**Kick-off: six-axis handling robot**

Shops that run spark-erosion machines unattended need a robot to exchange workpiece pallets between machines and storage racks. We will build a floor-standing, six-axis jointed arm with a double gripper, 1,200 a year. Dealers sell and install it, so their fitters must be able to exchange a wrist on site without setting gears. It is a middle-priced product: cost matters, but a stopped cell costs the customer more.

**Load and movement**
- 50 kg at the tool flange, hand included, with its centre of mass up to 200 mm ahead of the flange and 150 mm off its axis.
- Reach 2,061 mm from the swivel axis to the wrist centre.
- Full-circle swivel. Wrist bend at least 110° either way; hand rotation at least 300° either way.
- At least 160°/s on the three main axes and 220°/s on the wrist axes.
- Repeatability ±0.1 mm at the pallet.

**Pallets**
- Two at once, 16 kg each and up to 150 mm wide.
- Each has a 60 mm wide gripping block with two 10.2 mm bores, 40 mm apart, in each side.
- No pallet or arm may drop if air or power fails.

**Site**
- Uneven workshop concrete; footprint within 1.1 m square.
- The arm alone, without hand or floor mounting, under 650 kg for the dealers' hoists.
- Splashed dielectric and graphite dust: IP54.
- Three-phase 200 V and air at 6 bar. Tool flange to ISO 9409-1-80-6-M8.

**Safety and service**
- Swivel, shoulder and elbow must be held within their travel mechanically if the controls fail.
- Position must survive a power cut and routine maintenance.

We are a machine shop. This volume does not pay for large dies, and assembly is by hand at benches, with gauges rather than special rigs.

**Design reasoning**

**1. What the shoulder has to hold**

The worst pose is the arm stretched level. The load's centre can lie √((175 + 200)² + 150²) = 404 mm beyond the wrist centre. The shoulder stands 145 mm ahead of the swivel axis, so the load is 2,061 − 145 + 404 = 2,320 mm from it: 50 × 9.81 × 2.32 = 1,140 N m. Links of about 84, 76, 21 and 19 kg at 0.4, 1.0, 1.55 and 1.95 m add 1,760 N m. The shoulder must hold about 2,900 N m.

A 4.4 kW motor gives 28.4 × 131 × 0.85 = 3,160 N m continuously. A spring balancer would lower the motor's load, but it adds mass and a service item. I leave it out for now. The 9% margin rests on estimated masses; if weighing uses it up, the shoulder needs the balancer or, up to the reducer's rated 3,300 N m, a larger motor.

**2. Link lengths and a one-sided arm**

The lower arm is 870 mm long. The forearm runs 1,025 mm forward, 210 mm above the elbow. Stretched: 145 + 870 + √(210² + 1,025²) = 2,061 mm.

The lower arm stands on one side of the turret. Each reducer has two angular-contact bearings that carry the link, so I leave out a fork with a second bearing, provided that the supplier confirms the tilting load. The shoulder and elbow motors lie on their axes and drive the reducers directly.

**3. Keep the wrist motors out of the wrist**

Two 6.5 kg motors in the wrist would add about 120 N m at the shoulder and use nearly half of its margin. They are also 212 mm long, against a wrist cover of 158 mm. All three wrist motors therefore sit behind the elbow's gear case.

Bend goes through a 30 mm tube in the forearm, twist through a 15 mm shaft inside that tube. The price is six mitre gears and coupled axes, which the controller must compensate.

**4. Torque on each axis**

Needs are for holding the load. "Gives" is the lower of motor and reducer, rated / peak, in N m.

| Axis | Needs | Gives | Overall ratio | Top speed |
|---|---|---|---|---|
| Swivel | acceleration only | 1,960 / 4,900 | 128 | 180°/s |
| Shoulder | 2,900 | 3,160 / 7,905 | 131 | 178°/s |
| Elbow | about 1,150 | 1,280 / 3,195 | 131 | 178°/s |
| Roll | 198 | 265 / 662 | 78 | 250°/s |
| Bend | 198 | 245 / 612 | 96 | 250°/s |
| Twist | 74 | 165 / 412 | 68 | 360°/s |

Roll and bend see the load at √(375² + 150²) = 404 mm, plus a little for the yoke. Stretched, the arm has about 570 kg m² about the swivel, so the peak torque brings it to full speed in 0.37 s.

The six M6 screws at the twist carrier hold 6 × 13.2 kN × 0.15 × 32 mm = 380 N m by friction. That is less than the peak, so a round dowel shares the load.

The swivel's peak torque also twists the lower arm when it stands upright, hardest at the round window that carries its core. A 19 mm wall there would see 4,900,000 / (2 × 15,300 × 19) = 8.4 MPa of shear. The window's edge takes about 6.6 times as much: 4 for a hole in shear, times 1.65 for the width that it cuts out. That would be 55 MPa, near A356's fatigue limit of about 60 MPa. The wall is therefore 27 mm thick. The shear is then 4,900,000 / (2 × 14,750 × 27) = 6.2 MPa, and the edge sees 41 MPa, for 1.3 kg more.

**5. A full circle, with a stop**

A fixed post 50 mm across and a 40 mm dog, meeting at about 240 mm radius, would take about 22° out of the circle. Instead the dog pushes a lever that swings 28° before it meets a post. The stop then acts 2° beyond ±180°.

Shoulder and elbow have plain posts. All carry polyurethane sleeves and are sized for five times the reducer's rated torque. At the shoulder that is 16,500 N m / 0.204 m = 81 kN, or 225 MPa on a 30 × 12 mm spigot. The turret is therefore ductile iron.

**6. Cables past six joints**

The swivel motor stands 140 mm off the axis, which frees the middle for a tube with a 60 mm bore. The harness twists over 0.7 m between two clamps.

At the shoulder, the motor's gear fills the reducer's hollow, so no cable can pass there. The upper cables run in an outside conduit, 46 mm across, with free loops at shoulder and elbow. It can be reached without opening the arm, but it is exposed to knocks.

At the flange, a bought rotary feed-through carries air and signals, so twist winds no lead.

**7. A wrist that unplugs**

Both pinions end in splines that plug into the forearm's shafts. Once the gripper's leads are unplugged, eight M6 screws release the wrist as one unit, with its mitre gears already shimmed at the bench.

At the ends of the ±125° bend, the yoke's bridge would come too close to the 80 mm neck. A shallow scallop on each side leaves about 2.5 mm.

**8. Holding pallets by shape**

A 16 kg pallet at full swivel speed pulls with 16 × 3.14² × 2.38 = 375 N. Friction from 735 N a jaw gives only 2 × 0.15 × 735 = 220 N. The two fingers of each gripper therefore carry four 10 mm pins that enter the block's bores. Each jaw opens 12 mm from the gripped position, so the pins clear by 2 mm. The grippers are 184 mm apart, which leaves 34 mm between pallets.

**9. Floor, position memory and sealing**

A 1,000 mm octagonal steel plate, 30 mm thick, has eight levelling bolts and eight M16 anchors. Tipping about the levelling bolts on one side, the shoulder's peak torque alone pulls each of the two far anchors with about 7,905 / 0.916 / 2 = 4.3 kN, and a hit on its stop with 16,500 / 0.916 / 2 = 9.0 kN. The concrete must be checked for the higher load at each site.

A battery board in the base keeps the encoder counts. Its circuit is to have two battery sockets, so that a new pack goes on before the old one comes off; the model has a place for only one so far. Every gear room has seals, a grease nipple and an outlet.

**Making, at 1,200 a year**
- Base: grey iron, sand cast. Turret and wrist base: ductile iron, sand cast.
- Lower arm, elbow housing, forearm and yoke: A356, sand cast round cores and heat treated to T6. Faces carry machining stock and walls have draft.
- Gears: 16MnCr5, turned, hobbed or milled, then case hardened. Necks beside the splines let the hob run out.
- Sleeves and couplings: turned C45 with ground seats. Long shafts: sawn from ground stock.
- Covers and brackets: mostly laser-cut sheet, which needs no press tools.
- Bought: motors with brakes and absolute encoders, cycloidal reducers, bearings, seals, connectors, grippers and feed-through.

**Assembly and service**
1. Join swivel reducer, turret, cable tube and base; pull in the harness.
2. Level and anchor the plate; bolt on the base; fit the swivel stops and motor.
3. Fit the shoulder drive and lower arm, then the elbow unit from the bench.
4. Build the forearm with both shafts and slide it into the elbow housing.
5. Build and shim the wrist, plug it in, and fit the three wrist motors.
6. Add battery hatch, covers, conduit and gripper; grease, and set the encoders at the zero notches.

**Check against the brief**
- 50 kg at the stated centre of mass: met for holding torque on every axis but the shoulder. Its margin, the least, is 9%. That rests on estimated link masses, so it must be confirmed by weighing. The tilting load on the reducers' bearings is still to be checked with their supplier.
- Reach: met, 2,061 mm.
- Travel: met; swivel ±180°, bend ±125°, twist ±360°.
- Speed: met for moves of a few seconds; 178°/s at the slowest main axis, 250°/s at the wrist. Motor heat over a full working cycle is to be tested.
- Repeatability: to be tested. Swivel gear backlash of 0.16 mm at 110 mm radius, divided by 35, is about 0.1 mm of lost motion at the pallet. Bend and twist each add a similar amount. Together that can reach 0.3 mm, or ±0.15 mm, which is too much. The program must approach every pallet from the same side on these axes, which costs a little time.
- Two 16 kg pallets, 150 mm wide: met; about 45 kg with the hand.
- Nothing drops: not yet met. There are brakes on all six motors and self-holding grippers, still to be tested, but the twist's brake holds the load through keys that are too small.
- Footprint: met, 1.0 m square.
- Uneven concrete: met up to 4 mm. The levelling bolts take up 50 − 30 − 14.8 = 5 mm, but the anchors only 52 − 30 − 3 − 14.8 = 4 mm. Each floor must be measured first; a rougher one needs longer bolts and anchors.
- Arm mass: 550 kg estimated; to be weighed.
- IP54: to be tested.
- Supply and flange: met; 200 V motors, 6 bar grippers, ISO flange. The 24 V and 5 V for brakes, valves and encoders must come from the separate controller cabinet.
- Mechanical limits: not yet met at full speed. The posts are sized for the reducers' shock torque, but the shoulder's nine M16 carrier screws hold only 9 × 103 kN × 0.15 × 85 mm = 11,800 N m by friction, so a hard hit can turn that face until its dowel bears. The elbow's screws can slip likewise. A full-speed hit by the stretched arm carries ½ × 570 × 3.14² = 2.8 kJ at the swivel, which the stops don't absorb undamaged. Posts, sleeves and reducer are then renewed. With the swivel motor still driving at its peak, five times the reducer's rated torque stops the arm in 2,800 / (9,800 − 4,900) = 0.57 rad, or 33°, and a sleeve gives about 2°. All three axes need crushable buffers, their stroke to be worked out: at shoulder and elbow it comes off the travel, which the brief leaves open, and the swivel needs a new stop, since its lever would let the dog slip past.
- Position memory: not yet met for a change of battery with the power off, which needs the board's second socket. In a power cut the pack lasts 5 Ah / 1 mA = 5,000 h by calculation; to be tested.
- Wrist exchange on site: met; the mitre gears stay set, and the axes are zeroed at their notches.
- Cost: not costed.

Other weak spots are the lower arm, whose stress at the window is only estimated, and the small keys in the twist train. Both need endurance tests. Either failure could let the load fall or swing. The keys must be made larger together with their 12 mm shafts, by sizes to be worked out.

**Open points**
- The model that follows still lacks the buffers with the swivel's new stop, the larger keys with their shafts, and the second battery socket; all three hold up its release.
- The one-sided approach is still to be programmed, and doesn't hold it up.

design.py (build123d, millimetres) builds the pieces and their assembly, and ends with product, the parts list, where each made piece names the folder of its shop programs. Its other words: bodies: what moves as one, the first standing still; joins: how the copies of a body hold; joints: a tree, each at 0 in the pose drawn; stops: copies that meet at the end of a range; couples: gears, screws, belts and cables; followers: pushed along until they touch; cables: drawn only; order: each copy with the way it comes from, and how far; show: about six seconds of the product at work; stands: false if it is held, hung or bolted down; mounted: what a wall, door or bench holds; pushed: stays until it is moved on; yearly: how many are made in a year; spec: the ratings, loads, sizes and flows of such a product; drives: what moves each axis; tools: tool points with their payload. Part 1 of 6:

FILE: design.py
"""Six-axis handling robot, 50 kg payload, 2061 mm reach, on its floor plate, with conduit and double gripper.


Each link has its own frame, with x forward, y to the left and z up; the lower arm has x along it and z outward."""

import functools
import math
from bisect import bisect
from collections import namedtuple
from itertools import accumulate

from build123d import *


PX, NX, PY, NY, PZ, NZ = (1, 0, 0), (-1, 0, 0), (0, 1, 0), (0, -1, 0), (0, 0, 1), (0, 0, -1)

# Machined features. way points out of the metal; spots are the holes' mouths.
# kind: drill, tap, ream, sink (flat bottom) or seat (a fit, with a lead-in). fine: the pitch of a fine thread.
Holes = namedtuple("Holes", "kind way spots d depth fine", defaults=(None,))
Facing = namedtuple("Facing", "way at width height corner stock")
Slot = namedtuple("Slot", "way start end width depth")
# A turned piece: (diameter, z) along its outside and its bore; a third number is the radius of the arc that leads there.
Turned = namedtuple("Turned", "outside inside grooves", defaults=((), ()))
Key = namedtuple("Key", "width height length shaft_depth hub_depth")
# thin: the share of a module that comes off each tooth, so a spur mesh has 0.08 module of backlash and a mitre mesh 0.05.
Spur = namedtuple("Spur", "module teeth z0 z1 thin", defaults=(0.04,))
Mitre = namedtuple("Mitre", "module teeth face back thin", defaults=(0.025,))
Motor = namedtuple("Motor", "size pcd screw pilot shaft shaft_length key key_at end_screw flange stator brake length encoder bore stack kw rated peak amps rpm kg")
Reducer = namedtuple("Reducer", "flange body length back f0 f1 case_pcd case_count case_screw carrier carrier_pcd carrier_count carrier_screw hollow ratio rated kg dowel")


def square_to(way, at=(0, 0, 0)):
    """The plane through a point whose normal is way."""
    return Plane(at, PY if way[0] else PX, way)


def spots(way, at, offsets):
    return [tuple(square_to(way, at).from_local_coords(offset)) for offset in offsets]


def bolt_circle(way, at, pcd, count, start=0):
    turns = [math.radians(start + 360 * k / count) for k in range(count)]
    return spots(way, at, [(pcd / 2 * math.cos(t), pcd / 2 * math.sin(t)) for t in turns])


def polar(radius, angle):
    return radius * math.cos(math.radians(angle)), radius * math.sin(math.radians(angle))


def steps(start, *lengths):
    """A stepped contour from z = start: each (diameter, z) runs at that diameter as far as z."""
    ends = [start, *(z for _, z in lengths)]
    return [point for (d, z1), z0 in zip(lengths, ends) for point in ((d, z0), (d, z1))]


def disc(way, at, d, stock):
    return Facing(way, at, d, d, d / 2, stock)


def grease_ports(way, places, depth=10):
    """M8 x 1, for a nipple DIN 71412 or a plug DIN 908."""
    return Holes("tap", way, places, 8, depth, 1)


def zero_mark(way, at, first, last, angle=0):
    """A notch along a radius of a face. The two notches of an axis line up at its zero, and then take a 6 mm gauge together."""
    return Slot(way, *spots(way, at, [polar(first, angle), polar(last, angle)]), 6, 3)


def dowel_holes(way, at, pcd, d, *angles):
    """Each is as deep as half its dowel is long."""
    return Holes("ream", way, spots(way, at, [polar(pcd / 2, angle) for angle in angles]), d, DOWEL_LENGTH[d] / 2)


def tight(holes):
    """Reamed under size, for pins that nothing else keeps from walking out."""
    return holes._replace(d=holes.d - PIN_PRESS)


def pin_pair(holes):
    """A tight hole for the round m6 dowel, and an H7 one for the diamond pin, whose p6 shank is over size."""
    return tight(holes._replace(spots=holes.spots[:1])), holes._replace(spots=holes.spots[1:])


# ---------------------------------------------------------------- axes and pose
SHOULDER_AHEAD, SHOULDER_UP = 145, 540
ARM_LENGTH = 870
FOREARM_UP, FOREARM_LENGTH = 210, 1025
FLANGE_AHEAD = 175
POSE = {"S": -47, "L": 34, "U": 34, "R": 90, "B": -43, "T": 0}
# U counts from square to the lower arm; with the shoulder's help the forearm stands at -170 to 251 from the level.
RANGE = {"S": (-180, 180), "L": (-90, 135), "U": (-80, 206), "R": (-360, 360), "B": (-125, 125), "T": (-360, 360)}
SPEED = {"S": 180, "L": 178, "U": 178, "R": 250, "B": 250, "T": 360}
PAYLOAD_KG, ROBOT_KG = 50, 550

# ---------------------------------------------------------------- shop standards
STOCK = 3  # on faces of castings that are machined
DRAFT = 1.5
LEAD_IN = 0.5
PILOT_PLAY = 0.08  # comes off the spigot
SLIP = 0.02  # comes off a shaft that carries a keyed hub
END_PLAY = 0.15  # comes off a collar that lies between two pieces which are screwed face to face
TIGHT = 0.01  # on a shaft under a bearing: m5
SNUG = 0.01  # off the seat of a pressed outer ring: M6
SHRINK = 0.04  # off a bore that is shrunk on
PIN_PRESS = 0.02  # off a hole that a pin is pressed into
PITCH = {3: 0.5, 4: 0.7, 5: 0.8, 6: 1, 8: 1.25, 10: 1.5, 12: 1.75, 16: 2, 20: 2.5}
CLEARANCE = {3: 3.4, 4: 4.5, 5: 5.5, 6: 6.6, 8: 9, 10: 11, 12: 13.5, 16: 17.5, 20: 22}
CAP_HEAD = {3: (5.5, 2.5), 4: (7, 3), 5: (8.5, 4), 6: (10, 5), 8: (13, 6), 10: (16, 8), 12: (18, 10), 16: (24, 14), 20: (30, 17)}  # ISO 4762: head, socket
BUTTON_HEAD = {4: (7.6, 2.2, 2.5), 6: (10.5, 3.3, 4)}  # ISO 7380: head, height, socket
HEX_HEAD = {16: (24, 10), 20: (30, 12.5)}  # ISO 4017: across flats, height
NUT = {6: (10, 5.2), 16: (24, 14.8)}  # ISO 4032: across flats, height
LOCK_NUT = (19, 2.8)  # M16 x 1.5
WASHER = {6: (6.4, 12, 1.6), 16: (17, 30, 3), 20: (21, 37, 3)}  # ISO 7089: bore, outside, thickness
THICK_WASHER = {12: (13, 30, 6), 16: (17, 40, 6)}  # DIN 7349
SHIM, SHIM_OUTSIDE = 0.5, {12: 18, 15: 21, 16: 22, 30: 42}  # DIN 988
DOWEL_LENGTH = {6: 16, 8: 16, 10: 20}
DIAMOND = {6: (5.96, 4.5, 7.5), 8: (7.95, 6, 10), 10: (9.93, 7.5, 12.5), 12: (11.92, 9, 15)}  # diamond pins: the head, and the diagonals of the rhombus that it is cut to
END_WASHER = {5: (5.3, 18, 2), 6: (6.4, 24, 2), 12: (13, 45, 6)}
CIRCLIP = {12: (11.5, 1.1, 1, 1.8, 3.3), 30: (28.6, 1.6, 1.5, 3.5, 5), 50: (48.8, 1.6, 1.5, 2.3, 2.3)}  # DIN 471, and snap ring SW 50: groove, its width, ring, back, lug
SQUEEZE = 0.8  # of its thickness, what is left of a fitted O-ring or gasket
CORD, CORD_GROOVE, TUBE_RING, SLEEVE_RING = 2, 2.7, 67, 63  # O-rings: the usual cord, its groove's width, the rings on cable tube and bearing sleeve
GROOVE = {**{d: sizes[:2] for d, sizes in CIRCLIP.items()}, 66: (SLEEVE_RING, CORD_GROOVE), 70: (TUBE_RING, CORD_GROOVE), 60: (62.4, 4)}  # shaft or bore: root, width
BEARING = {"6801": (12, 21, 5), "6001": (12, 28, 8), "6002": (15, 32, 9), "6806": (30, 42, 7), "6906": (30, 47, 9), "6802": (15, 24, 5), "6810": (50, 65, 7)}
KEY_4, KEY_5, KEY_6 = Key(4, 4, 12, 2.5, 1.8), Key(5, 5, 16, 3, 2.3), Key(6, 6, 20, 3.5, 2.8)  # DIN 6885 A
KEY_8, KEY_10 = Key(8, 7, 32, 4, 3.3), Key(10, 8, 50, 5, 3.3)
CENTRE_HOLE = 4  # 60 degrees, in the tails of slender shafts

# ---------------------------------------------------------------- motors and reducers
LARGE_MOTOR = Motor(180, 200, 12, 114.3, 35, 79, KEY_10, 47, 12, 18, 138, 180, 213, 100, 115, 162, 4.4, 28.4, 71, 43, 4000, 23)
MEDIUM_MOTOR = Motor(130, 145, 8, 110, 24, 58, KEY_8, 36, 6, 12, 140, 188, 225, 84, 75, 112, 1.8, 11.5, 28.7, 17, 4000, 11)
SMALL_MOTOR = Motor(100, 115, 6, 95, 19, 45, KEY_6, 30, 6, 10, 135, 178, 212, 76, 46, 80, 1.5, 4.9, 14.7, 9, 4500, 6.5)
MOTOR_SHOULDER, MOTOR_PILOT = 5, 3  # how far the shaft's shoulder and the pilot stand out
SMALL_PILOT, SMALL_GROOVE = 6, 2  # the small flange has no room for an O-ring, so its pilot is longer and carries it
PLUG_D, MOTOR_GROOVES = 26, 4  # cooling grooves along each free side of a frame
# back: the case ends so far behind the carrier's face; f0 to f1: its flange.
S_REDUCER = Reducer(347, 284, 105, 10, 30, 60, 317, 16, 12, 240, 195, 12, 12, 121, 35, 1960, 47, 10)
L_REDUCER = Reducer(295, 250, 100, 6, 25, 50, 272, 16, 12, 220, 170, 9, 16, 56, 131, 3300, 32, 10)
U_REDUCER = Reducer(202, 165, 83, 10, 20, 38, 185, 16, 8, 146, 110, 10, 12, 41, 131, 1400, 12, 8)
R_REDUCER = Reducer(190, 160, 100, 6, 16, 32, 176, 12, 8, 134, 108, 8, 8, 75, 45, 265, 11, 8)
B_REDUCER = Reducer(140, 112, 58, 6, 42, 56, 126, 8, 6, 96, 78, 8, 6, 31, 41, 245, 3.8, 6)
T_REDUCER = Reducer(118, 92, 46, 2, 13, 23, 106, 8, 5, 78, 64, 6, 6, 27, 31, 165, 2.3, 6)
CARRIER_HEAD = {R_REDUCER: 65, B_REDUCER: 49}  # carriers that are screwed right through: where the heads bear
S_INPUT = Turned(steps(20, (120, 126), (88 - PILOT_PLAY, 129)), steps(20, (76, 129)))
L_INPUT = Turned(steps(60, (55, 165)), steps(60, (13.5, 88), (35, 165)))
U_INPUT = Turned(steps(60, (40, 145)), steps(60, (6.6, 90), (24, 145)))
R_INPUT = Turned(steps(20, (74, 115), (52 - PILOT_PLAY, 118)), steps(20, (44, 118)))
B_INPUT = Turned(steps(0, (30, 58)), steps(0, (16, 58)))
T_INPUT = Turned(steps(12, (26, 46)), steps(12, (12, 46)))


def case_dowel(reducer, way, at, angle):
    return dowel_holes(way, at, reducer.case_pcd, reducer.dowel, angle)


def carrier_dowels(reducer, way, at, *angles):
    return dowel_holes(way, at, reducer.carrier_pcd, reducer.dowel, *angles)


# ---------------------------------------------------------------- gears
# Swivel and roll mesh with 0.16 of backlash; the play of their three pilots takes 0.09 of it at worst.
S_WHEEL_TEETH, S_PINION_TEETH = Spur(2, 110, 0, 20), Spur(2, 30, 57, 81)
R_WHEEL_TEETH, R_PINION_TEETH = Spur(2, 76, 8, 26), Spur(2, 44, 73, 95)
B_WHEEL_TEETH, T_WHEEL_TEETH, WRIST_PINION_TEETH = Spur(1.5, 72, 0, 12), Spur(1.5, 66, 0, 12), Spur(1.5, 30, 36, 52)
CHEEK_TEETH = Spur(2, 43, 3, 15)
B_MITRE, T_MITRE = Mitre(2.5, 24, 10, 40), Mitre(2.5, 17, 8.5, 27)
MITRE_ROOT = 0.7
SPUR_PAIRS = (S_WHEEL_TEETH, S_PINION_TEETH), (R_WHEEL_TEETH, R_PINION_TEETH), (B_WHEEL_TEETH, WRIST_PINION_TEETH), (T_WHEEL_TEETH, WRIST_PINION_TEETH), (CHEEK_TEETH, CHEEK_TEETH)
S_CENTRES, R_CENTRES, B_CENTRES, T_CENTRES, CHEEK_CENTRES = (a.module * (a.teeth + b.teeth) / 2 for a, b in SPUR_PAIRS)


def tip(gear):
    return gear.module * (gear.teeth + 2)


S_WHEEL = Turned(steps(0, (tip(S_WHEEL_TEETH), 20)), steps(0, (88, 20)))
S_WHEEL_HOLES = Holes("drill", PZ, bolt_circle(PZ, (0, 0, 20), 104, 6), CLEARANCE[6], 20)
S_PINION = Turned(steps(0, (50, 57), (tip(S_PINION_TEETH), 81)), steps(0, (35, 81)))
R_WHEEL = Turned(steps(0, (76, 8), (tip(R_WHEEL_TEETH), 26)), steps(0, (52, 4), (37, 19), (42 - SNUG, 26)))
R_WHEEL_HOLES = Holes("drill", PZ, bolt_circle(PZ, (0, 0, 26), 63, 6), CLEARANCE[5], 26)
R_PINION = Turned(steps(0, (36, 73), (tip(R_PINION_TEETH), 95)), steps(0, (19, 45), (26, 95)))
WRIST_PINION = Turned(steps(0, (32, 36), (tip(WRIST_PINION_TEETH), 52), (32, 62)), steps(0, (19, 62)))
B_WHEEL = Turned(steps(0, (tip(B_WHEEL_TEETH), 12), (48, 33)), steps(0, (30, 33)))
T_WHEEL = Turned(steps(-5, (19, 0), (tip(T_WHEEL_TEETH), 12), (32, 24)), steps(-5, (15, 24)))  # its nose lies against the bearing
B_WHEEL_SET = Holes("tap", NX, [(-24, 0, 23)], 6, 12)
T_WHEEL_SET = Holes("tap", NX, [(-16, 0, 18)], 6, 11)
CHEEK_GEAR = Turned(steps(0, (20, 3), (tip(CHEEK_TEETH), 15)), steps(0, (12, 15)))
# Mitre gears are cut on their shafts; z runs from the cone's apex toward the tail. Each shim is picked from 0.2 to 0.8 thick, in steps of 0.05.
# Bend pinion and cross shafts are set as whole cartridges, by a shim under the sleeve's collar. The other three are set by a shim behind the shoulder,
# the twist pinion's picked by gauge before its bearing goes on. A shim under each circlip then takes up the end float.
# The two pinions end in involute splines that plug into the forearm's shafts, so the wrist comes off at its flange as one unit.
B_SPLINE, T_SPLINE, SPLINE_BORE = Spur(0.5, 53, 166, 190, 0.06), Spur(0.5, 21, 199, 218.5, 0.06), 1.6  # a hub's bore is so many modules under the pitch circle
B_REAR_BEARING, T_REAR_BEARING = 137, 177
B_WAIST = [(29.6, 54), (29.6, B_REAR_BEARING - 1)]
B_NECK, T_NECK = steps(162, (25, B_SPLINE.z0)), steps(195, (9.2, T_SPLINE.z0))  # the hob runs out here
B_PINION_SHANK = Turned(
    steps(B_MITRE.back, (38, 44), (30 + TIGHT, 53)) + B_WAIST + steps(B_REAR_BEARING, (30 + TIGHT, 157)) + B_NECK + steps(169, (tip(B_SPLINE), B_SPLINE.z1)),
    steps(29, (32 - SNUG, 39), (26, 40), (17, T_REAR_BEARING), (21 - SNUG, B_SPLINE.z1)), [(30, B_REAR_BEARING + BEARING["6906"][2] + SHIM)],
)
B_GEAR_SHANK = Turned(steps(B_MITRE.back, (24, 44 - SHIM), (16 - SLIP, 100)))
T_PINION_SHANK = Turned(
    steps(T_MITRE.back, (19, 30 - SHIM), (15 + TIGHT, 40), (13, T_REAR_BEARING - 2), (12 + TIGHT, 191)) + T_NECK + steps(202, (tip(T_SPLINE), T_SPLINE.z1)),
    (), [(12, T_REAR_BEARING + BEARING["6801"][2] + SHIM)],
)
CROSS_SHANK = Turned(steps(T_MITRE.back, (17, 30), (12 + TIGHT, 90)), (), [(12, 86 + SHIM)])
T_GEAR_SHANK = Turned(steps(T_MITRE.back, (18, 31 - SHIM), (12 - SLIP, 63)))
B_GEAR_KEY, CROSS_KEY, T_GEAR_KEY = 70, 78.5, 44  # middle of the key along the shank
B_GEAR_THREAD = Holes("tap", PZ, [(0, 0, 100)], 6, 14)
T_GEAR_THREAD = Holes("tap", PZ, [(0, 0, 63)], 5, 10)
SLEEVE_COLLAR, SLEEVE_PCD, SLEEVE_SCREWS = 84, 75, 4
SLEEVE = Turned(steps(44, (66 - PILOT_PLAY, 150 + SHIM), (SLEEVE_COLLAR - PILOT_PLAY, 156)), steps(44, (47 - SNUG, 53), (42, B_REAR_BEARING), (47 - SNUG, 156)), [(66, 140)])
SLEEVE_HOLES = Holes("drill", PZ, bolt_circle(PZ, (0, 0, 156), SLEEVE_PCD, SLEEVE_SCREWS), CLEARANCE[4], 6)
SLEEVE_SHIM = (66.5, SLEEVE_COLLAR - 0.5, SHIM)  # bore, outside, thickness
SEAL_R, SEAL_SLEEVE, SEAL_T = (30, 80, 10), (30, 47, 7), (12, 21, 5)  # they keep the grease of elbow and wrist out of the forearm
# Each coupling is shrunk on its shaft; the shrink fits bear 290 and 130 N m, and the motors give 35 and 32 there at most.
B_TUBE_D, B_TUBE_WALL, B_TUBE_REAR, B_TUBE_FRONT, B_TUBE_KEY = 30, 5, 199, 781, 23
T_SHAFT_D, T_SHAFT_REAR, T_SHAFT_FRONT, T_SHAFT_KEY, T_WHEEL_AT = 15, 161.5, 805.5, 23.5, 11.5
COUPLING_AT, T_COUPLING_AT = 169, 202
# The bend shaft is located both ways at its coupling: the 6810 lies between collar and snap ring, and between the forearm's shoulder and a retainer.
COUPLING = Turned(
    steps(0, (55, 3), (50 + TIGHT, 15), (48, 105)), steps(0, (B_SPLINE.module * (B_SPLINE.teeth - SPLINE_BORE), 21), (28, 75), (B_TUBE_D - SHRINK, 105)), [(50, 3 + BEARING["6810"][2])],
)
RETAINER, RETAINER_PCD = (61, 82.6, 2), 74
RETAINER_HOLES = Holes("drill", PZ, bolt_circle(PZ, (0, 0, RETAINER[2]), RETAINER_PCD, 4), CLEARANCE[4], RETAINER[2])
COUPLING_SETS = Holes("tap", NX, [(-24, 0, 90)], 6, 12)
T_COUPLING = Turned(steps(0, (24, 40)), steps(0, (T_SPLINE.module * (T_SPLINE.teeth - SPLINE_BORE), 17.5), (T_SHAFT_D - SHRINK, 40)))
T_PIN_AT, T_PIN_D, T_PIN_LENGTH = 231, 5, 24
T_COUPLING_PIN_HOLE = tight(Holes("ream", PX, [(T_PIN_LENGTH / 2, 0, T_PIN_AT - T_COUPLING_AT)], T_PIN_D, T_PIN_LENGTH))
T_SHAFT_PIN_HOLE = tight(Holes("ream", PX, [(T_SHAFT_D / 2, 0, FOREARM_LENGTH - T_PIN_AT - T_SHAFT_REAR)], T_PIN_D, T_SHAFT_D))
NEEDLE_D, NEEDLE_LENGTH, NEEDLE_PRESS = 21, 16, 0.04  # a drawn cup is oversize until it is pressed in
B_TUBE_LENGTH, T_SHAFT_LENGTH = B_TUBE_FRONT - B_TUBE_REAR, T_SHAFT_FRONT - T_SHAFT_REAR
# A drawn cup asks for an N6 seat: the rear one is reamed under size, and the coupling's shrink closes the front one by as much.
B_TUBE_SEATS = [tight(Holes("ream", NZ, [(0, 0, 0)], NEEDLE_D, NEEDLE_LENGTH)), Holes("ream", PZ, [(0, 0, B_TUBE_LENGTH)], NEEDLE_D, NEEDLE_LENGTH)]
SHAFT_CONE = (0.5, 2)  # lead-in on both ends of the long shafts: off the radius, long; a fitting sleeve leads the roll seal over cone and keyseat


def coned(d, length):
    less, run = SHAFT_CONE
    return [(d - 2 * less, 0), (d, run), (d, length - run), (d - 2 * less, length)]


B_TUBE_BLANK, T_SHAFT_BLANK = Turned(coned(B_TUBE_D, B_TUBE_LENGTH), steps(0, (B_TUBE_D - 2 * B_TUBE_WALL, B_TUBE_LENGTH))), Turned(coned(T_SHAFT_D, T_SHAFT_LENGTH))
# The rear cross sleeve is also the trunnion on which the yoke's low cheek turns.
CROSS_SLEEVE_D, CROSS_COLLAR, CROSS_PCD, CROSS_SCREWS = 50, 74, 62, 6
CROSS_SLEEVE = Turned(steps(30, (CROSS_SLEEVE_D + TIGHT, 48)) + steps(50, (CROSS_SLEEVE_D + 1 - PILOT_PLAY, 66 + SHIM), (CROSS_COLLAR, 71)), steps(30, (28 - SNUG, 38), (24, 63), (28 - SNUG, 71)))
CROSS_SLEEVE_HOLES = Holes("drill", PZ, bolt_circle(PZ, (0, 0, 71), CROSS_PCD, CROSS_SCREWS, 30), CLEARANCE[4], 5)
CROSS_SHIM = (CROSS_SLEEVE_D + 1.5, CROSS_COLLAR, SHIM)

# ---------------------------------------------------------------- floor plate
PLATE_WIDTH, PLATE_CUT = 1000, 175
PLATE_THICK = 30
FOOT_BOLTS = [(sx * a, sy * b) for a, b in ((192.5, 160), (160, 192.5)) for sx in (1, -1) for sy in (1, -1)]
FOOT_DOWELS = [(0, 212), (0, -212)]
FOOT_PIN = (12, 40)  # one pin is round; the other has a diamond head, and takes up the error in their distance
PLATE_EDGE, PLATE_ANCHOR, PLATE_JACK, PLATE_CORNER = 458, 245, 180, 355


def round_the_plate(along):
    return [(sx * a, sy * b, PLATE_THICK) for a, b in ((PLATE_EDGE, along), (along, PLATE_EDGE)) for sx in (1, -1) for sy in (1, -1)]


PLATE_THREADS = Holes("tap", PZ, [(x, y, PLATE_THICK) for x, y in FOOT_BOLTS], 20, PLATE_THICK)
PLATE_JACKS = Holes("tap", PZ, round_the_plate(PLATE_JACK), 16, PLATE_THICK)
PLATE_DOWELS = Holes("ream", PZ, [(y, x, PLATE_THICK) for x, y in FOOT_DOWELS], 12, PLATE_THICK)
PLATE_ANCHORS = Holes("drill", PZ, round_the_plate(PLATE_ANCHOR), 18, PLATE_THICK)
PLATE_CORNERS = Holes("drill", PZ, [(sx * PLATE_CORNER, sy * PLATE_CORNER, PLATE_THICK) for sx in (1, -1) for sy in (1, -1)], 25, PLATE_THICK)
JACK_LENGTH, ANCHOR_HEIGHT = 50, 52  # the anchors go on 125 into the concrete, and are drawn above it only
PLATE_HOLES = [PLATE_THREADS, PLATE_JACKS, PLATE_DOWELS, PLATE_ANCHORS, PLATE_CORNERS]

# ---------------------------------------------------------------- end stops
# A stop is a steel post under a polyurethane sleeve, set in a bore and drawn down by a sunk M16 screw. It bears five times its reducer's rated torque,
# which is that reducer's own limit for a shock: 81 kN at the shoulder, where the spigot then presses its bore with 225 MPa and the collar takes the tilt.
# The controller brakes each axis ahead of its limit, and the stops catch what is left; after a hit at speed, posts, sleeves and reducer are renewed.
STOP_D, STOP_CORE, STOP_COLLAR, STOP_SLEEVE, STOP_SPIGOT, STOP_SCREW, STOP_SINK = 50, 34, 58, 35, (30, 12), 16, 16
L_STOP_LENGTH, U_STOP_LENGTH = 43, 63


def post(*lengths):
    (spigot, sunk), (_, top) = STOP_SPIGOT, lengths[-1]
    return Turned(steps(-sunk, (spigot - PILOT_PLAY, 0), *lengths), steps(-sunk, (CLEARANCE[STOP_SCREW], top - STOP_SINK), (CAP_HEAD[STOP_SCREW][0] + 1, top)))


def post_holes(way, places, thread):
    """The bores of the posts' spigots, and the threads under them."""
    d, sunk = STOP_SPIGOT
    seats = Holes("seat", way, places, d, sunk + 0.5)
    return seats, Holes("tap", way, [tuple(Vector(at) - Vector(way) * seats.depth) for at in places], STOP_SCREW, thread)


L_STOP, U_STOP = (post((STOP_COLLAR, length - STOP_SLEEVE), (STOP_CORE, length)) for length in (L_STOP_LENGTH, U_STOP_LENGTH))
# The swivel turns a full circle: a dog on the turret pushes a lever on the base aside, until that meets a post, 2 degrees past either end of the range.
STOP_PAD_Z, LEVER_AT, LEVER_SWING, LEVER_THICK, LEVER_BORE, LEVER_LIFT = 164, (-340, 0), 28, 36, 40, 0.1
LEVER = [(0, 0, 30), (110, 0, 15)]
LEVER_HOLE = Holes("seat", PZ, [(0, 0, LEVER_THICK)], LEVER_BORE, LEVER_THICK)
LEVER_STEP = L_STOP_LENGTH - STOP_SLEEVE + 1  # the lever's nose passes over the posts' collars, and meets only their sleeves
LEVER_RELIEF = Facing(NZ, (81, 0, LEVER_STEP), 100, 106, 25, LEVER_STEP)
PIVOT = post((LEVER_BORE - PILOT_PLAY, LEVER_THICK + 0.5), (STOP_D, L_STOP_LENGTH))
S_STOP_ALONG, S_STOP_ASIDE = 80, 44.5  # from the pivot, along and beside the swung lever
S_STOP_RADIUS, S_STOP_ANGLE = math.hypot(S_STOP_ALONG, S_STOP_ASIDE), LEVER_SWING + math.degrees(math.atan2(S_STOP_ASIDE, S_STOP_ALONG))
S_STOPS = [(LEVER_AT[0] + x, y, STOP_PAD_Z) for x, y in (polar(S_STOP_RADIUS, s * S_STOP_ANGLE) for s in (-1, 1))]
STOP_PAD = [(-358, -62, 14), (-290, -76, 34), (-222, -36, 12), (-222, 36, 12), (-290, 76, 34), (-358, 62, 14)]
DOG, DOG_WIDTH, DOG_EDGE = (180, 255, 170, 216), 40, 8  # x0, x1, z0, z1

# ---------------------------------------------------------------- base
FOOT_WIDTH, FOOT_CORNER, FOOT_THICK, FOOT_SEAT = 455, 40, 30, 28
BASE_TOP, S_CARRIER_Z, BASE_DECK = 158, 150, 120
BASE_DRUM = [(400, 0), (400, FOOT_THICK), (362, 48, -20), (352, 149), (328, BASE_TOP + STOCK, 12)]
BASE_ROOM = [(330, -STOCK), (312, 100), (272, BASE_DECK, 20)]
BOX_REAR, BOX_WIDTH, BOX_HEIGHT, BOX_EDGE = -380, 276, 154, 16
WINDOW_WIDTH, WINDOW_HEIGHT, WINDOW_Z, WINDOW_CORNER = 224, 100, 76, 14
TUNNEL_FLAT = -190  # the tunnel's roof is level as far as this
TUBE_COLLAR, TUBE_TOP, CABLE_WAY, TUBE_CONE = 6, 209, 60, (66, 6)  # the cone leads the tube into its seal, as DIN 3760 asks
# A boot shuts the tube's mouth. It grips each cable and turns with the harness, so it takes nothing from the length that twists:
# its bead runs in a groove of the bore and holds its greased lip down on the tube's end
BOOT_THICK, BOOT_BEAD, BOOT_SPREAD, CABLE_GRIP = 4, 8, 1.1, 0.3  # the cables part a little in it; a sealing hole is so much under its cable
BOOT_SKIRT = [(55.6, 0), (55.6, -BOOT_BEAD - 4), (58.6, -BOOT_BEAD - 4), (61.8, -BOOT_BEAD - 1), (61.8, -BOOT_BEAD), (59.6, -BOOT_BEAD), (59.6, 0)]
BOOT_LIP = [(61, 0), (62.4, -0.5), (63.6, -0.5), (65, 0), (67, 0), (67.4, BOOT_THICK - 1), (65.4, BOOT_THICK, 1)]
CABLE_TUBE = Turned(
    steps(END_PLAY - TUBE_COLLAR, (80 - PILOT_PLAY, 0), (70, TUBE_TOP - TUBE_CONE[1])) + [(TUBE_CONE[0], TUBE_TOP)], steps(END_PLAY - TUBE_COLLAR, (CABLE_WAY, TUBE_TOP)),
    [(70, 8), (CABLE_WAY, TUBE_TOP - BOOT_BEAD - GROOVE[CABLE_WAY][1])],
)
# Each cable's diameter and its place in the bundle, as (radius, angle): power and encoder of each motor, the user's air and signals.
# The eight cables of the upper motors lie round a middle of their own, which is shifted in the whole bundle.
BUNDLE = {
    "S": ((17, 15.5, 34), (6, 20.5, 107)), "L": ((17, 15.5, -34), (6, 20.5, -107)), "user": ((8, 20, 85), (6, 20, -85)),
    "U": ((10, 0, 0), (6, 10.5, 0)), "R": ((8, 10.5, 50), (6, 10.5, 101)), "B": ((8, 10.5, 153), (6, 10.5, 205)), "T": ((8, 10.5, 257), (6, 10.5, 309)),
}
HARNESS_D, UPPER_SHIFT = 48, -8.5
CONDUIT_SHIFT, CONDUIT_USER = -4, ((14, 18), (14, -16))  # the places of the upper motors' cables and of the user's lines in the conduit
CLAMP_WIDTH, CLAMP_HEIGHT, CLAMP_LENGTH, CLAMP_SCREWS, CLAMP_GRIP, CLAMP_THREAD = 80, 62, 30, 64, 54, 26
# Split clamps grip the harness under the tunnel's roof and on the turret. The 0.7 m between them takes the swivel's twist, 260 degrees a metre.
BASE_CLAMP_AT = (-225, 0, WINDOW_Z + WINDOW_HEIGHT / 2)
TUBE_GROMMET = [(56, -12), (60.6, -12), (60.6, 0), (69, 0), (69, 3), (62, 3), (56, 0, 3)]  # in the lower mouth of the cable way
PANEL_WIDTH, PANEL_HEIGHT, PANEL_THICK, GASKET_THICK = 262, 140, 4, 1.5
PANEL_SCREWS = [(y, z) for y in (-120, 0, 120) for z in (-61, 61)]
BASE_SPOT_FACES = Holes("sink", PZ, [(x, y, FOOT_THICK + 1) for x, y in FOOT_BOLTS], 40, FOOT_THICK + 1 - FOOT_SEAT)
BASE_CARRIER_SINKS = Holes("sink", NZ, bolt_circle(NZ, (0, 0, BASE_DECK - 1), S_REDUCER.carrier_pcd, S_REDUCER.carrier_count), 22, 3)
BASE_PANEL_THREADS = Holes("tap", NX, spots(NX, (BOX_REAR, 0, WINDOW_Z), PANEL_SCREWS), 6, 14)
BASE_STOP_SEATS, BASE_STOP_THREADS = post_holes(PZ, [*S_STOPS, (*LEVER_AT, STOP_PAD_Z)], 26)  # right through the roof; thread locker seals them
BASE_CLAMP_SINKS = Holes("sink", PZ, [(BASE_CLAMP_AT[0], s * CLAMP_SCREWS / 2, STOP_PAD_Z) for s in (-1, 1)], 11, 7)
BASE_CLAMP_HOLES = BASE_CLAMP_SINKS._replace(kind="drill", d=CLEARANCE[6], depth=STOP_PAD_Z - BASE_CLAMP_AT[2])
BASE_EARTH = Holes("tap", PZ, [(-354, 62, STOP_PAD_Z)], 6, 13)
BASE_DOWEL = carrier_dowels(S_REDUCER, PZ, (0, 0, S_CARRIER_Z), 15)
BASE_MARK = zero_mark(PZ, (0, 0, STOP_PAD_Z), 224, 204, 180)
BASE_DRAIN = Slot(NZ, (150, 0, 0), (FOOT_WIDTH / 2 + 2, 0, 0), 12, 0.8)  # for condensate; a 1 mm probe doesn't enter
BASE_STOP_PAD = Facing(PZ, (-292, 0, STOP_PAD_Z), 190, 240, 25, STOCK)
BASE_DETAILS = [BASE_STOP_PAD, BASE_STOP_SEATS, BASE_STOP_THREADS, BASE_CLAMP_SINKS, BASE_CLAMP_HOLES, BASE_EARTH, BASE_DOWEL, BASE_MARK, BASE_DRAIN]
BASE_CUTS = {
    NZ: [Facing(NZ, (-76, 0, 0), 680, 530, 32, STOCK), BASE_CARRIER_SINKS, Holes("ream", NZ, [(x, y, 0) for x, y in FOOT_DOWELS], 12, FOOT_THICK)],
    PZ: [
        disc(PZ, (0, 0, BASE_TOP), 372, STOCK),
        Holes("seat", PZ, [(0, 0, BASE_TOP)], S_REDUCER.carrier, BASE_TOP - S_CARRIER_Z),
        Holes("seat", PZ, [(0, 0, S_CARRIER_Z)], 80, TUBE_COLLAR),
        Holes("seat", PZ, [(0, 0, S_CARRIER_Z - TUBE_COLLAR)], CABLE_WAY, S_CARRIER_Z - TUBE_COLLAR - BASE_DECK + 1),
        Holes("drill", PZ, bolt_circle(PZ, (0, 0, S_CARRIER_Z), S_REDUCER.carrier_pcd, S_REDUCER.carrier_count), CLEARANCE[12], S_CARRIER_Z - BASE_DECK),
        BASE_SPOT_FACES,
        Holes("drill", PZ, [(x, y, FOOT_SEAT) for x, y in FOOT_BOLTS], CLEARANCE[20], FOOT_SEAT),
    ],
    NX: [Facing(NX, (BOX_REAR, 0, WINDOW_Z), 340, 220, 32, 2 * STOCK), BASE_PANEL_THREADS],
}

# ---------------------------------------------------------------- turret
BELL_RIM, S_CASE_Z, BELL_ROOF = 166, S_CARRIER_Z + S_REDUCER.f1, 306
BELL = [(392, BELL_RIM - 10), (392, 225), (200, 328, 103.3), (0, 334)]
BELL_ROOM = [(340, BELL_RIM - 10), (340, S_CASE_Z - STOCK), (276, S_CASE_Z - STOCK), (276, 260), (240, 264), (240, BELL_ROOF - 8), (224, BELL_ROOF, 8)]
S_MOTOR_AT = (*polar(S_CENTRES, 117), 360)
S_PINION_ROOM = (76, 250, 335)  # diameter, floor, roof
TURRET_PAD = [  # y, x0, x1, z0, z1, the height at which it is widest
    (-34, -150, -40, 262, 335, 305), (-20, -188, 6, 236, 362, 330), (0, -196, 25, 226, 370, 338), (110, -192, 23, 229, 368, 338),
    (172, -162, 21.5, 238, 366.5, 338), (205, -155, 20.5, 286, 365.5, 338), (226, -146, 18, 324, 364.5, 338),
]
PAD_ROOM, PAD_ROOM_Z = [(-60, 60, 30), (-24, 154, 24), (-116, 138, 34), (-134, 22, 30)], (268, 326)
COLUMN_ROOM, COLUMN_ROOM_AT = (62, 274, 398), (124, 7)  # diameter, floor, roof
EAR_ROOM, EAR_ROOM_Y = [(-14, 603, 18), (56, 572, 30)], (-40, -12)
RING_D, RING_FACE, RING_BACK, L_BOSS_D, L_MOTOR_FACE = 350, -75, 20, 236, 45
UPRIGHT = [(SHOULDER_AHEAD, SHOULDER_UP, 168), (-20, 694, -42), (-62, 622, 34), (-76, 538, -46), (SHOULDER_AHEAD, SHOULDER_UP, 168), (-4, 366, -55), (78, 225, 15), (162, 225, 15), (348, 272, -160)]
UPRIGHT_Y, UPRIGHT_EDGE = (-69, 14), 10
GUSSET = [(215, 20, 174, -122, 128, 3, 0), (290, 46, 176, -98, 112, 3, 0), (345, 62, 182, -64, 72, 3, 0), (420, 75, 200, -50, 42, 3, 0), (470, 80, 210, -40, 30, 3, 0)]
L_ROOM = [(242, 0), (242, 58), (190, 62), (170, 90)]  # from the ring's face inward
L_STOP_RADIUS, L_STOP_ANGLES, L_STOP_RELIEF, L_LUG_ANGLE = 204, (156, 262), 41, 52.5
L_STOPS = [(SHOULDER_AHEAD + polar(L_STOP_RADIUS, a)[0], RING_FACE, SHOULDER_UP + polar(L_STOP_RADIUS, a)[1]) for a in L_STOP_ANGLES]
L_CENTRE, L_MOTOR_AT = (SHOULDER_AHEAD, RING_FACE, SHOULDER_UP), (SHOULDER_AHEAD, L_MOTOR_FACE, SHOULDER_UP)
SEAL_S, SEAL_B = (70, 90, 10), (50, 65, 7)
TURRET_CASE_THREADS = Holes("tap", NZ, bolt_circle(NZ, (0, 0, S_CASE_Z), S_REDUCER.case_pcd, S_REDUCER.case_count), 12, 24)
TURRET_BRACKET_THREADS = Holes("tap", PZ, [(-176, y, S_MOTOR_AT[2]) for y in (40, 92)], 10, 20)
TURRET_GREASE = grease_ports(PY, spots(PY, L_MOTOR_AT, [(0, -104), (0, 104)]))
TURRET_S_GREASE = grease_ports(PZ, [(-114, 14, S_MOTOR_AT[2])])
TURRET_S_OUTLET = grease_ports(PY, [(COLUMN_ROOM_AT[0], 52, 372)], 16)  # at the top of the swivel's gear room
TURRET_STOP_SEATS, TURRET_STOP_THREADS = post_holes(NY, L_STOPS, 24)
TURRET_S_DOWEL, TURRET_L_DOWEL = case_dowel(S_REDUCER, NZ, (0, 0, S_CASE_Z), 11.25), case_dowel(L_REDUCER, NY, L_CENTRE, 11.25)
L_MARK_ANGLE = 60
TURRET_S_MARK, TURRET_L_MARK = zero_mark(NZ, (0, 0, BELL_RIM), 186, 198, 180), zero_mark(NY, L_CENTRE, 160, 178, L_MARK_ANGLE)
TURRET_FIXTURE = Holes("drill", NY, bolt_circle(NY, L_CENTRE, 316, 4, 30), CLEARANCE[6], RING_BACK - RING_FACE)  # for the screws of the fixture
TURRET_DETAILS = [TURRET_STOP_SEATS, TURRET_S_DOWEL, TURRET_L_DOWEL, TURRET_S_MARK, TURRET_L_MARK, TURRET_FIXTURE]
TURRET_EYE = Holes("tap", PZ, [(-62, -28, 656)], 16, 28)
TURRET_CUTS = {
    NZ: [
        disc(NZ, (0, 0, BELL_RIM), 410, 2 * STOCK),
        Holes("seat", NZ, [(0, 0, BELL_RIM)], S_REDUCER.flange + 5, S_CASE_Z - BELL_RIM),
        Holes("seat", NZ, [(0, 0, S_CASE_Z)], S_REDUCER.body, 48),
        Holes("seat", NZ, [(0, 0, BELL_ROOF)], SEAL_S[1], SEAL_S[2]),
        Holes("seat", NZ, [(0, 0, BELL_ROOF + SEAL_S[2])], 74, 56),
        TURRET_CASE_THREADS,
    ],
    PZ: [
        Facing(PZ, (-86, 156, S_MOTOR_AT[2]), 262, 192, 25, 11),
        Facing(PZ, (-95, 59, S_MOTOR_AT[2]), 230, 58, 8, 11),
        Facing(PZ, (-156, 2, S_MOTOR_AT[2]), 108, 84, 8, 11),
        Holes("seat", PZ, [S_MOTOR_AT], LARGE_MOTOR.pilot, MOTOR_PILOT + 1),
        Holes("seat", PZ, [(*S_MOTOR_AT[:2], S_MOTOR_AT[2] - MOTOR_PILOT - 1)], 70, 24),
        Holes("tap", PZ, bolt_circle(PZ, S_MOTOR_AT, LARGE_MOTOR.pcd, 4, 45), 12, 22),
        TURRET_BRACKET_THREADS,
        TURRET_S_GREASE,
        TURRET_S_GREASE._replace(kind="drill", d=6, depth=56),
        TURRET_EYE,
    ],
    NY: [
        disc(NY, L_CENTRE, RING_D + 12, STOCK),
        Holes("sink", NY, [(x, y - L_STOP_RELIEF, z) for x, y, z in L_STOPS], STOP_COLLAR + 8, L_STOP_RELIEF),
        Holes("seat", NY, [L_CENTRE], L_REDUCER.body, 53),
        Holes("tap", NY, bolt_circle(NY, L_CENTRE, L_REDUCER.case_pcd, L_REDUCER.case_count), 12, 24),
        TURRET_STOP_THREADS,
        Holes("sink", NY, [(SHOULDER_AHEAD, RING_FACE + L_ROOM[-1][1], SHOULDER_UP)], 62, 34),
    ],
    PY: [
        disc(PY, L_MOTOR_AT, L_BOSS_D + 10, STOCK),
        Holes("seat", PY, [L_MOTOR_AT], LARGE_MOTOR.pilot, MOTOR_PILOT + 1),
        Holes("tap", PY, bolt_circle(PY, L_MOTOR_AT, LARGE_MOTOR.pcd, 4, 45), 12, 22),
        TURRET_GREASE,
        TURRET_GREASE._replace(kind="drill", d=6, depth=62),
        Holes("sink", PY, [(x, y + 14, z) for x, y, z in TURRET_S_OUTLET.spots], 16, 14),
        TURRET_S_OUTLET,
    ],
}

# ---------------------------------------------------------------- lower arm: x along it, z outward from the centre plane
ARM_PARTING = 166
ARM_ROWS = [
    (x, -half, half, inner, outer, (3.4, 5), ARM_PARTING)
    for x, half, inner, outer in (
        (-188, 186, 124, 240), (10, 186, 124, 243), (130, 164, 126, 250), (250, 126, 138, 261), (370, 100, 149, 268),
        (500, 91, 152, 269), (640, 94, 151, 268), (760, 112, 142, 258), (820, 122, 135, 234), (998, 126, 132, 196),
    )
]
ARM_ENDS = dict(start=(188, "z"), end=(126, "z"), strips=6)
ARM_ROOM = [
    (x, -half, half, inner, outer, 3.2, (inner + outer) / 2 - 6)
    for x, half, inner, outer in ((96, 140, 156, 220), (170, 130, 150, 234), (250, 108, 154, 242), (370, 82, 165, 244), (500, 73, 168, 245), (640, 76, 167, 244), (740, 90, 160, 243), (784, 94, 158, 232))
]
L_CARRIER_Z, U_CARRIER_Z = -RING_FACE + L_REDUCER.f1, 128

L_DRUM = [(338, 86), (350, 92, 6), (355, ARM_PARTING)]
# Opposite each reducer's case stands a cast pad, which is faced in one holding with the pilots
ARM_STOCK, L_PAD_Z, L_PAD_D, U_PAD_Z, U_PAD_D = 4, L_CARRIER_Z - 4, L_REDUCER.body + 8, U_CARRIER_Z - 8, U_REDUCER.body + 8
L_DRUM_ROOM = [(306, 85), (304, L_PAD_Z - 2), (296, L_PAD_Z + 2, 4), (L_PAD_D + 4, L_PAD_Z + 2), (L_PAD_D, L_PAD_Z - ARM_STOCK)]
U_DRUM = [(U_PAD_D, U_PAD_Z - ARM_STOCK), (U_PAD_D + 4, U_PAD_Z + 1), (224, U_PAD_Z + 1), (236, U_PAD_Z + 7, 6), (239, ARM_PARTING)]
HUB_SEAT_D, HUB_SEAT_Z, L_CUP_D, U_CUP_D, CUP_FLOOR, CUP_SEAT = 264, 250, 214, 146, 169, 166
HUB_ROOM = [(L_CUP_D, CUP_FLOOR), (252, 150), (308, 150), (332, 162, 12), (332, 180), (252, 222, 44), (226, 224), (L_CUP_D, 230, -6), (L_CUP_D, HUB_SEAT_Z + 2 * STOCK)]
ARM_LUG, ARM_LUG_Z = [(-70, 90, 60), (70, 100, 60), (112, 172, 26), (20, 196, 26)], (128, 236)
L_LUG = [(*polar(150, L_LUG_ANGLE - 90), 30), (*polar(206, L_LUG_ANGLE - 90), 16)]
ARM_PAD_AT, ARM_PAD, ARM_PAD_Z = 480, (330, 124, 50), 272
ARM_WINDOW_D = 64  # it carries the core, and the cover shuts it; small and round, since the swivel twists the arm
ARM_CORE_HOLE, ARM_CORE_HOLE_Z = (80, 48), 206  # from the elbow's cup into the hollow; the core's end is carried there
HUB_COVER_THICK = ARM_COVER_THICK = 6
HUB_COVER_THREADS = Holes("tap", PZ, bolt_circle(PZ, (0, 0, HUB_SEAT_Z), 242, 6), 6, 14)
ARM_COVER_THREADS = Holes("tap", PZ, [(ARM_PAD_AT + x, y, ARM_PAD_Z) for x in (-118, 0, 118) for y in (-50, 50)], 6, 12)
ARM_L_SINKS = Holes("sink", PZ, bolt_circle(PZ, (0, 0, CUP_FLOOR + 1), L_REDUCER.carrier_pcd, L_REDUCER.carrier_count), THICK_WASHER[16][1] + 1, CUP_FLOOR + 1 - CUP_SEAT)
ARM_U_SINKS = Holes("sink", PZ, bolt_circle(PZ, (ARM_LENGTH, 0, CUP_FLOOR + 2), U_REDUCER.carrier_pcd, U_REDUCER.carrier_count), THICK_WASHER[12][1] + 1, CUP_FLOOR + 2 - CUP_SEAT)
ARM_CUTS = {
    PZ: [disc(PZ, (0, 0, HUB_SEAT_Z), HUB_SEAT_D + 8, STOCK), Facing(PZ, (ARM_PAD_AT, 0, ARM_PAD_Z), ARM_PAD[0] + 12, ARM_PAD[1] + 12, 30, STOCK), ARM_L_SINKS, ARM_U_SINKS],
    NZ: [
        disc(NZ, (0, 0, L_PAD_Z), L_PAD_D + 10, ARM_STOCK),
        disc(NZ, (ARM_LENGTH, 0, U_PAD_Z), U_PAD_D + 10, ARM_STOCK),
        Holes("seat", NZ, [(0, 0, L_PAD_Z)], L_REDUCER.carrier, L_CARRIER_Z - L_PAD_Z),
        Holes("seat", NZ, [(ARM_LENGTH, 0, U_PAD_Z)], U_REDUCER.carrier, U_CARRIER_Z - U_PAD_Z),
    ],
}
ARM_HOLES = [
    Holes("drill", PZ, [(x, y, CUP_SEAT) for x, y, _ in ARM_L_SINKS.spots], CLEARANCE[16], CUP_SEAT - L_CARRIER_Z),
    Holes("drill", PZ, [(x, y, CUP_SEAT) for x, y, _ in ARM_U_SINKS.spots], CLEARANCE[12], CUP_SEAT - U_CARRIER_Z),
    HUB_COVER_THREADS,
    ARM_COVER_THREADS,
]
ARM_L_DOWEL, ARM_U_DOWEL = carrier_dowels(L_REDUCER, NZ, (0, 0, L_CARRIER_Z), 20), carrier_dowels(U_REDUCER, NZ, (ARM_LENGTH, 0, U_CARRIER_Z), 18)
ARM_MARKS = [zero_mark(NZ, (0, 0, L_DRUM[0][1]), 160, 178, 90 - L_MARK_ANGLE), zero_mark(NZ, (ARM_LENGTH, 0, U_DRUM[1][1]), 106, 122)]
ARM_EYE = Holes("tap", PY, [(22, 221, 206)], 16, 30)  # for a lifting eye
# Both sides are milled on one fixture, which takes the arm by these holes
ARM_FIXTURE = Holes("drill", PZ, [(x, y, ARM_LUG_Z[1]) for x, y in ((56, 192), (104, 176), *((ARM_LENGTH + 50, s * 88) for s in (-1, 1)))], CLEARANCE[6], ARM_LUG_Z[1] - U_PAD_Z)

# ---------------------------------------------------------------- elbow housing
U_RIM, U_CASE_Y, U_MOTOR_FACE = -115, -U_CARRIER_Z + U_REDUCER.f1, 22
U_HUB = [(222, U_RIM - STOCK), (234, U_RIM + 3, 6), (240, 0), (196, U_MOTOR_FACE + STOCK, 26)]
U_ROOM = [(196, 0), (196, 22), (157, 22), (157, 76), (155, 99), (138, 105)]  # from the rim inward
NECK = [(0, 0, 106), (290, -215, -250), (272, 122, 42), (215, 160, 24), (108, 192, -62)]  # side outline
NECK_Y, NECK_EDGE = (-96, 17), 14
NECK_POCKET, NECK_POCKET_FLOOR = [(142, 44, 18), (206, 80, 14), (122, 82, 18)], -20  # its upper flange thickens toward the gear case
GEAR_REAR, R_CASE_X = 156, 345
GEAR_BOX = [(0, 78, 32), (-80, 72, 32), (-52, -48, 60), (0, -94, 32), (132, -86, 34), (132, -32, 34), (82, 75, 32)]  # (y, height above the roll axis, radius)
GEAR_BOX_END, BARREL_D = 268, 208
GEAR_SEAM_X, GEAR_SEAM = 196, 2.5  # a cast vee sets the motors' end off from the gear case
GEAR_FLOOR, GEAR_ROOM = 168, [(120, 170), (168, 180), (168, 268), (153, 282), (153, R_CASE_X + 10)]
WRIST_MOTORS = {
    axis: (GEAR_REAR, polar(centres, angle)[0], FOREARM_UP + polar(centres, angle)[1])
    for axis, centres, angle in (("R", R_CENTRES, -30), ("B", B_CENTRES, 40), ("T", T_CENTRES, 147))
}
GEAR_BAYS = [(WRIST_MOTORS["R"][1:], 98, 270), (WRIST_MOTORS["B"][1:], 56, 262), (WRIST_MOTORS["T"][1:], 56, 262), ((-36, 142), 52, 272)]  # (y, z), diameter, front end
R_CARRIER_X = R_CASE_X + R_REDUCER.f1
TOP_PAD_AT, TOP_PAD = (298, 0, 318), (84, 150)
SIDE_PAD_AT, SIDE_PAD = (297, U_RIM, 226), (64, 52)
U_STOPS = [(250, U_RIM, 100), (278, U_RIM, 284)]  # the upper one stops the arm short of the conduit, even with its sleeve crushed
CASING_BOX_THREADS = Holes("tap", PZ, spots(PZ, TOP_PAD_AT, [(x, y) for x in (-26, 26) for y in (-58, 58)]), 6, 13)
CASING_SIDE_THREADS = Holes("tap", NY, spots(NY, SIDE_PAD_AT, [(-17, 4), (17, 4)]), 8, 16)
CASING_U_GREASE = grease_ports(PY, spots(PY, (0, U_MOTOR_FACE, 0), [(0, -74), (0, 74)]))
# The grease for the wrist's gears goes in low at the back, and out on top at the roll wheel.
CASING_R_GREASE, CASING_R_OUTLET = grease_ports(NX, [(GEAR_REAR, 16, FOREARM_UP - 32)], 15), grease_ports(PZ, [(241, 30, TOP_PAD_AT[2])])
CASING_R_OUTLET_WAY = CASING_R_OUTLET._replace(kind="drill", d=6, depth=34)
CASING_STOP_SEATS, CASING_STOP_THREADS = post_holes(NY, U_STOPS, 34)
CASING_U_DOWEL, CASING_R_DOWEL = case_dowel(U_REDUCER, NY, (0, U_CASE_Y, 0), 11.25), case_dowel(R_REDUCER, PX, (R_CASE_X, 0, FOREARM_UP), 0)
CASING_U_MARK, CASING_R_MARK = zero_mark(NY, (0, U_RIM, 0), 108, 122, 90), zero_mark(PX, (R_CASE_X, 0, FOREARM_UP), 99, 108)
CASING_FIXTURE = Holes("drill", PY, [(x, NECK_Y[1], z) for x, z in ((143, 45), (123, 81), (168, 60), (160, 80))], CLEARANCE[6], NECK_Y[1] - NECK_POCKET_FLOOR)  # for the screws of the fixture
CASING_DETAILS = [CASING_STOP_SEATS, CASING_U_DOWEL, CASING_R_DOWEL, CASING_U_MARK, CASING_R_MARK, CASING_R_OUTLET, CASING_R_OUTLET_WAY, CASING_FIXTURE]
# Each wrist motor's innermost screw stands over the gear room. Its hole goes right through the wall, and thread locker seals it
MOTOR_CORNERS = [sorted(bolt_circle(NX, at, SMALL_MOTOR.pcd, 4, 45), key=lambda spot: math.hypot(spot[1], spot[2] - FOREARM_UP)) for at in WRIST_MOTORS.values()]
CASING_INNER_THREADS = Holes("tap", NX, [inner for inner, *_ in MOTOR_CORNERS], 6, 16)
CASING_OUTER_THREADS = Holes("tap", NX, [spot for _, *outer in MOTOR_CORNERS for spot in outer], 6, 13)
CASING_CUTS = {
    NY: [
        disc(NY, (0, U_RIM, 0), 250, STOCK),
        Facing(NY, (280, U_RIM, 190), 150, 264, 25, STOCK),
        Holes("seat", NY, [(0, U_RIM, 0)], U_REDUCER.flange + 4, U_CASE_Y - U_RIM),
        Holes("seat", NY, [(0, U_CASE_Y, 0)], U_REDUCER.body, 48),
        Holes("tap", NY, bolt_circle(NY, (0, U_CASE_Y, 0), U_REDUCER.case_pcd, U_REDUCER.case_count), 8, 20),
        CASING_STOP_THREADS,
        CASING_SIDE_THREADS,
    ],
    PY: [
        disc(PY, (0, U_MOTOR_FACE, 0), 216, STOCK),
        Holes("seat", PY, [(0, U_MOTOR_FACE, 0)], MEDIUM_MOTOR.pilot, MOTOR_PILOT + 1),
        Holes("seat", PY, [(0, U_MOTOR_FACE - MOTOR_PILOT - 1, 0)], 48, 30),
        Holes("tap", PY, bolt_circle(PY, (0, U_MOTOR_FACE, 0), MEDIUM_MOTOR.pcd, 4, 45), 8, 17),
        CASING_U_GREASE,
        CASING_U_GREASE._replace(kind="drill", d=5, depth=60),
    ],
    NX: [
        Facing(NX, (GEAR_REAR, 20, 250), 320, 180, 25, 2 * STOCK),
        Facing(NX, (GEAR_REAR, 120, 160), 150, 190, 25, 2 * STOCK),
        Holes("seat", NX, [WRIST_MOTORS["R"]], SMALL_MOTOR.pilot, 16),
        Holes("seat", NX, [WRIST_MOTORS[a] for a in "BT"], SMALL_MOTOR.pilot, SMALL_PILOT + 1),
        Holes("seat", NX, [(GEAR_REAR + SMALL_PILOT + 1, *WRIST_MOTORS[a][1:]) for a in "BT"], 52, 9),
        CASING_INNER_THREADS,
        CASING_OUTER_THREADS,
        CASING_R_GREASE,
    ],
    PX: [
        disc(PX, (R_CASE_X, 0, FOREARM_UP), 270, 2 * STOCK),
        Holes("seat", PX, [(R_CASE_X, 0, FOREARM_UP)], R_REDUCER.body, 70),
        Holes("sink", PX, [(GEAR_FLOOR + STOCK, 0, FOREARM_UP)], 30, STOCK),
        Holes("seat", PX, [(GEAR_FLOOR, 0, FOREARM_UP)], *BEARING["6802"][1:]),  # H7: the outer ring slides in, and floats
        Holes("sink", PX, [(GEAR_FLOOR - BEARING["6802"][2], 0, FOREARM_UP)], 20, 2.5),
        Holes("tap", PX, bolt_circle(PX, (R_CASE_X, 0, FOREARM_UP), R_REDUCER.case_pcd, R_REDUCER.case_count, 15), 8, 18),
    ],
    PZ: [Facing(PZ, TOP_PAD_AT, 130, 200, 25, 2 * STOCK), CASING_BOX_THREADS],
}

# ---------------------------------------------------------------- forearm: z along it from the root
FOREARM_ROOT, WRIST_NECK = R_CARRIER_X - 5, 153
TUBE_LENGTH = FOREARM_LENGTH - WRIST_NECK - FOREARM_ROOT
FOREARM_SKIN = [(152, -10), (152, 30), (134, 112, 380), (96, 280, -760), (96, 420), (110, 486, -300), (110, TUBE_LENGTH + 10)]
FOREARM_ROOM = [(76, -10), (76, 34), (112, 62), (110, 112), (74, 280, -760), (74, 430), (58, 464), (58, TUBE_LENGTH + 10)]
WRIST_PCD, WRIST_SCREWS, WRIST_PILOT, WRIST_DOWEL_ANGLES = 96, 8, SLEEVE_COLLAR, (0, 135)
FRONT_BEARING_AT = COUPLING_AT + COUPLING.outside[1][1]  # from the wrist's centre
FOREARM_RECESS = Holes("seat", PZ, [(0, 0, TUBE_LENGTH)], WRIST_PILOT, 6.5)
FOREARM_FLOOR = TUBE_LENGTH + WRIST_NECK - FRONT_BEARING_AT
FOREARM_BAY = Holes("sink", PZ, [(0, 0, TUBE_LENGTH - FOREARM_RECESS.depth)], 83, TUBE_LENGTH - FOREARM_RECESS.depth - FOREARM_FLOOR)
FOREARM_SEAT = Holes("seat", PZ, [(0, 0, FOREARM_FLOOR)], BEARING["6810"][1] - SNUG, BEARING["6810"][2])
FOREARM_RELIEF = Holes("sink", PZ, [(0, 0, FOREARM_FLOOR - FOREARM_SEAT.depth)], RETAINER[0], 8)
RETAINER_THREADS = Holes("tap", PZ, [(x, y, FOREARM_FLOOR) for x, y, _ in RETAINER_HOLES.spots], 4, 12)
FOREARM_R_DOWEL, FOREARM_DOWELS = carrier_dowels(R_REDUCER, NZ, (0, 0, 5), 0), pin_pair(dowel_holes(PZ, (0, 0, TUBE_LENGTH), WRIST_PCD, 6, *WRIST_DOWEL_ANGLES))
FOREARM_MARK = zero_mark(NZ, (0, 0, 0), 71, 80, 270)
FOREARM_SEAL_SEAT = Holes("seat", NZ, [(0, 0, 5)], SEAL_R[1], SEAL_R[2] + 0.5)  # the roll seal shuts the reducer's hollow, and runs on the bend tube
FOREARM_CUTS = {
    NZ: [disc(NZ, (0, 0, 0), 170, 2 * STOCK), Holes("seat", NZ, [(0, 0, 0)], R_REDUCER.carrier, 5), Holes("tap", NZ, bolt_circle(NZ, (0, 0, 5), R_REDUCER.carrier_pcd, R_REDUCER.carrier_count, 22.5), 8, 19)],
    PZ: [
        disc(PZ, (0, 0, TUBE_LENGTH), 130, 2 * STOCK),
        FOREARM_RECESS,
        FOREARM_BAY,
        FOREARM_SEAT,
        FOREARM_RELIEF,
        RETAINER_THREADS,
        Holes("tap", PZ, bolt_circle(PZ, (0, 0, TUBE_LENGTH), WRIST_PCD, WRIST_SCREWS, 22.5), 6, 16),
    ],
}

# ---------------------------------------------------------------- wrist: origin where its axes meet, z along the bend axis
DRUM_TOP, DRUM_BOTTOM, DRUM_D, NECK_D, NECK_FLANGE, NECK_BLEND = 44, -48, 100, 80, 12, 3
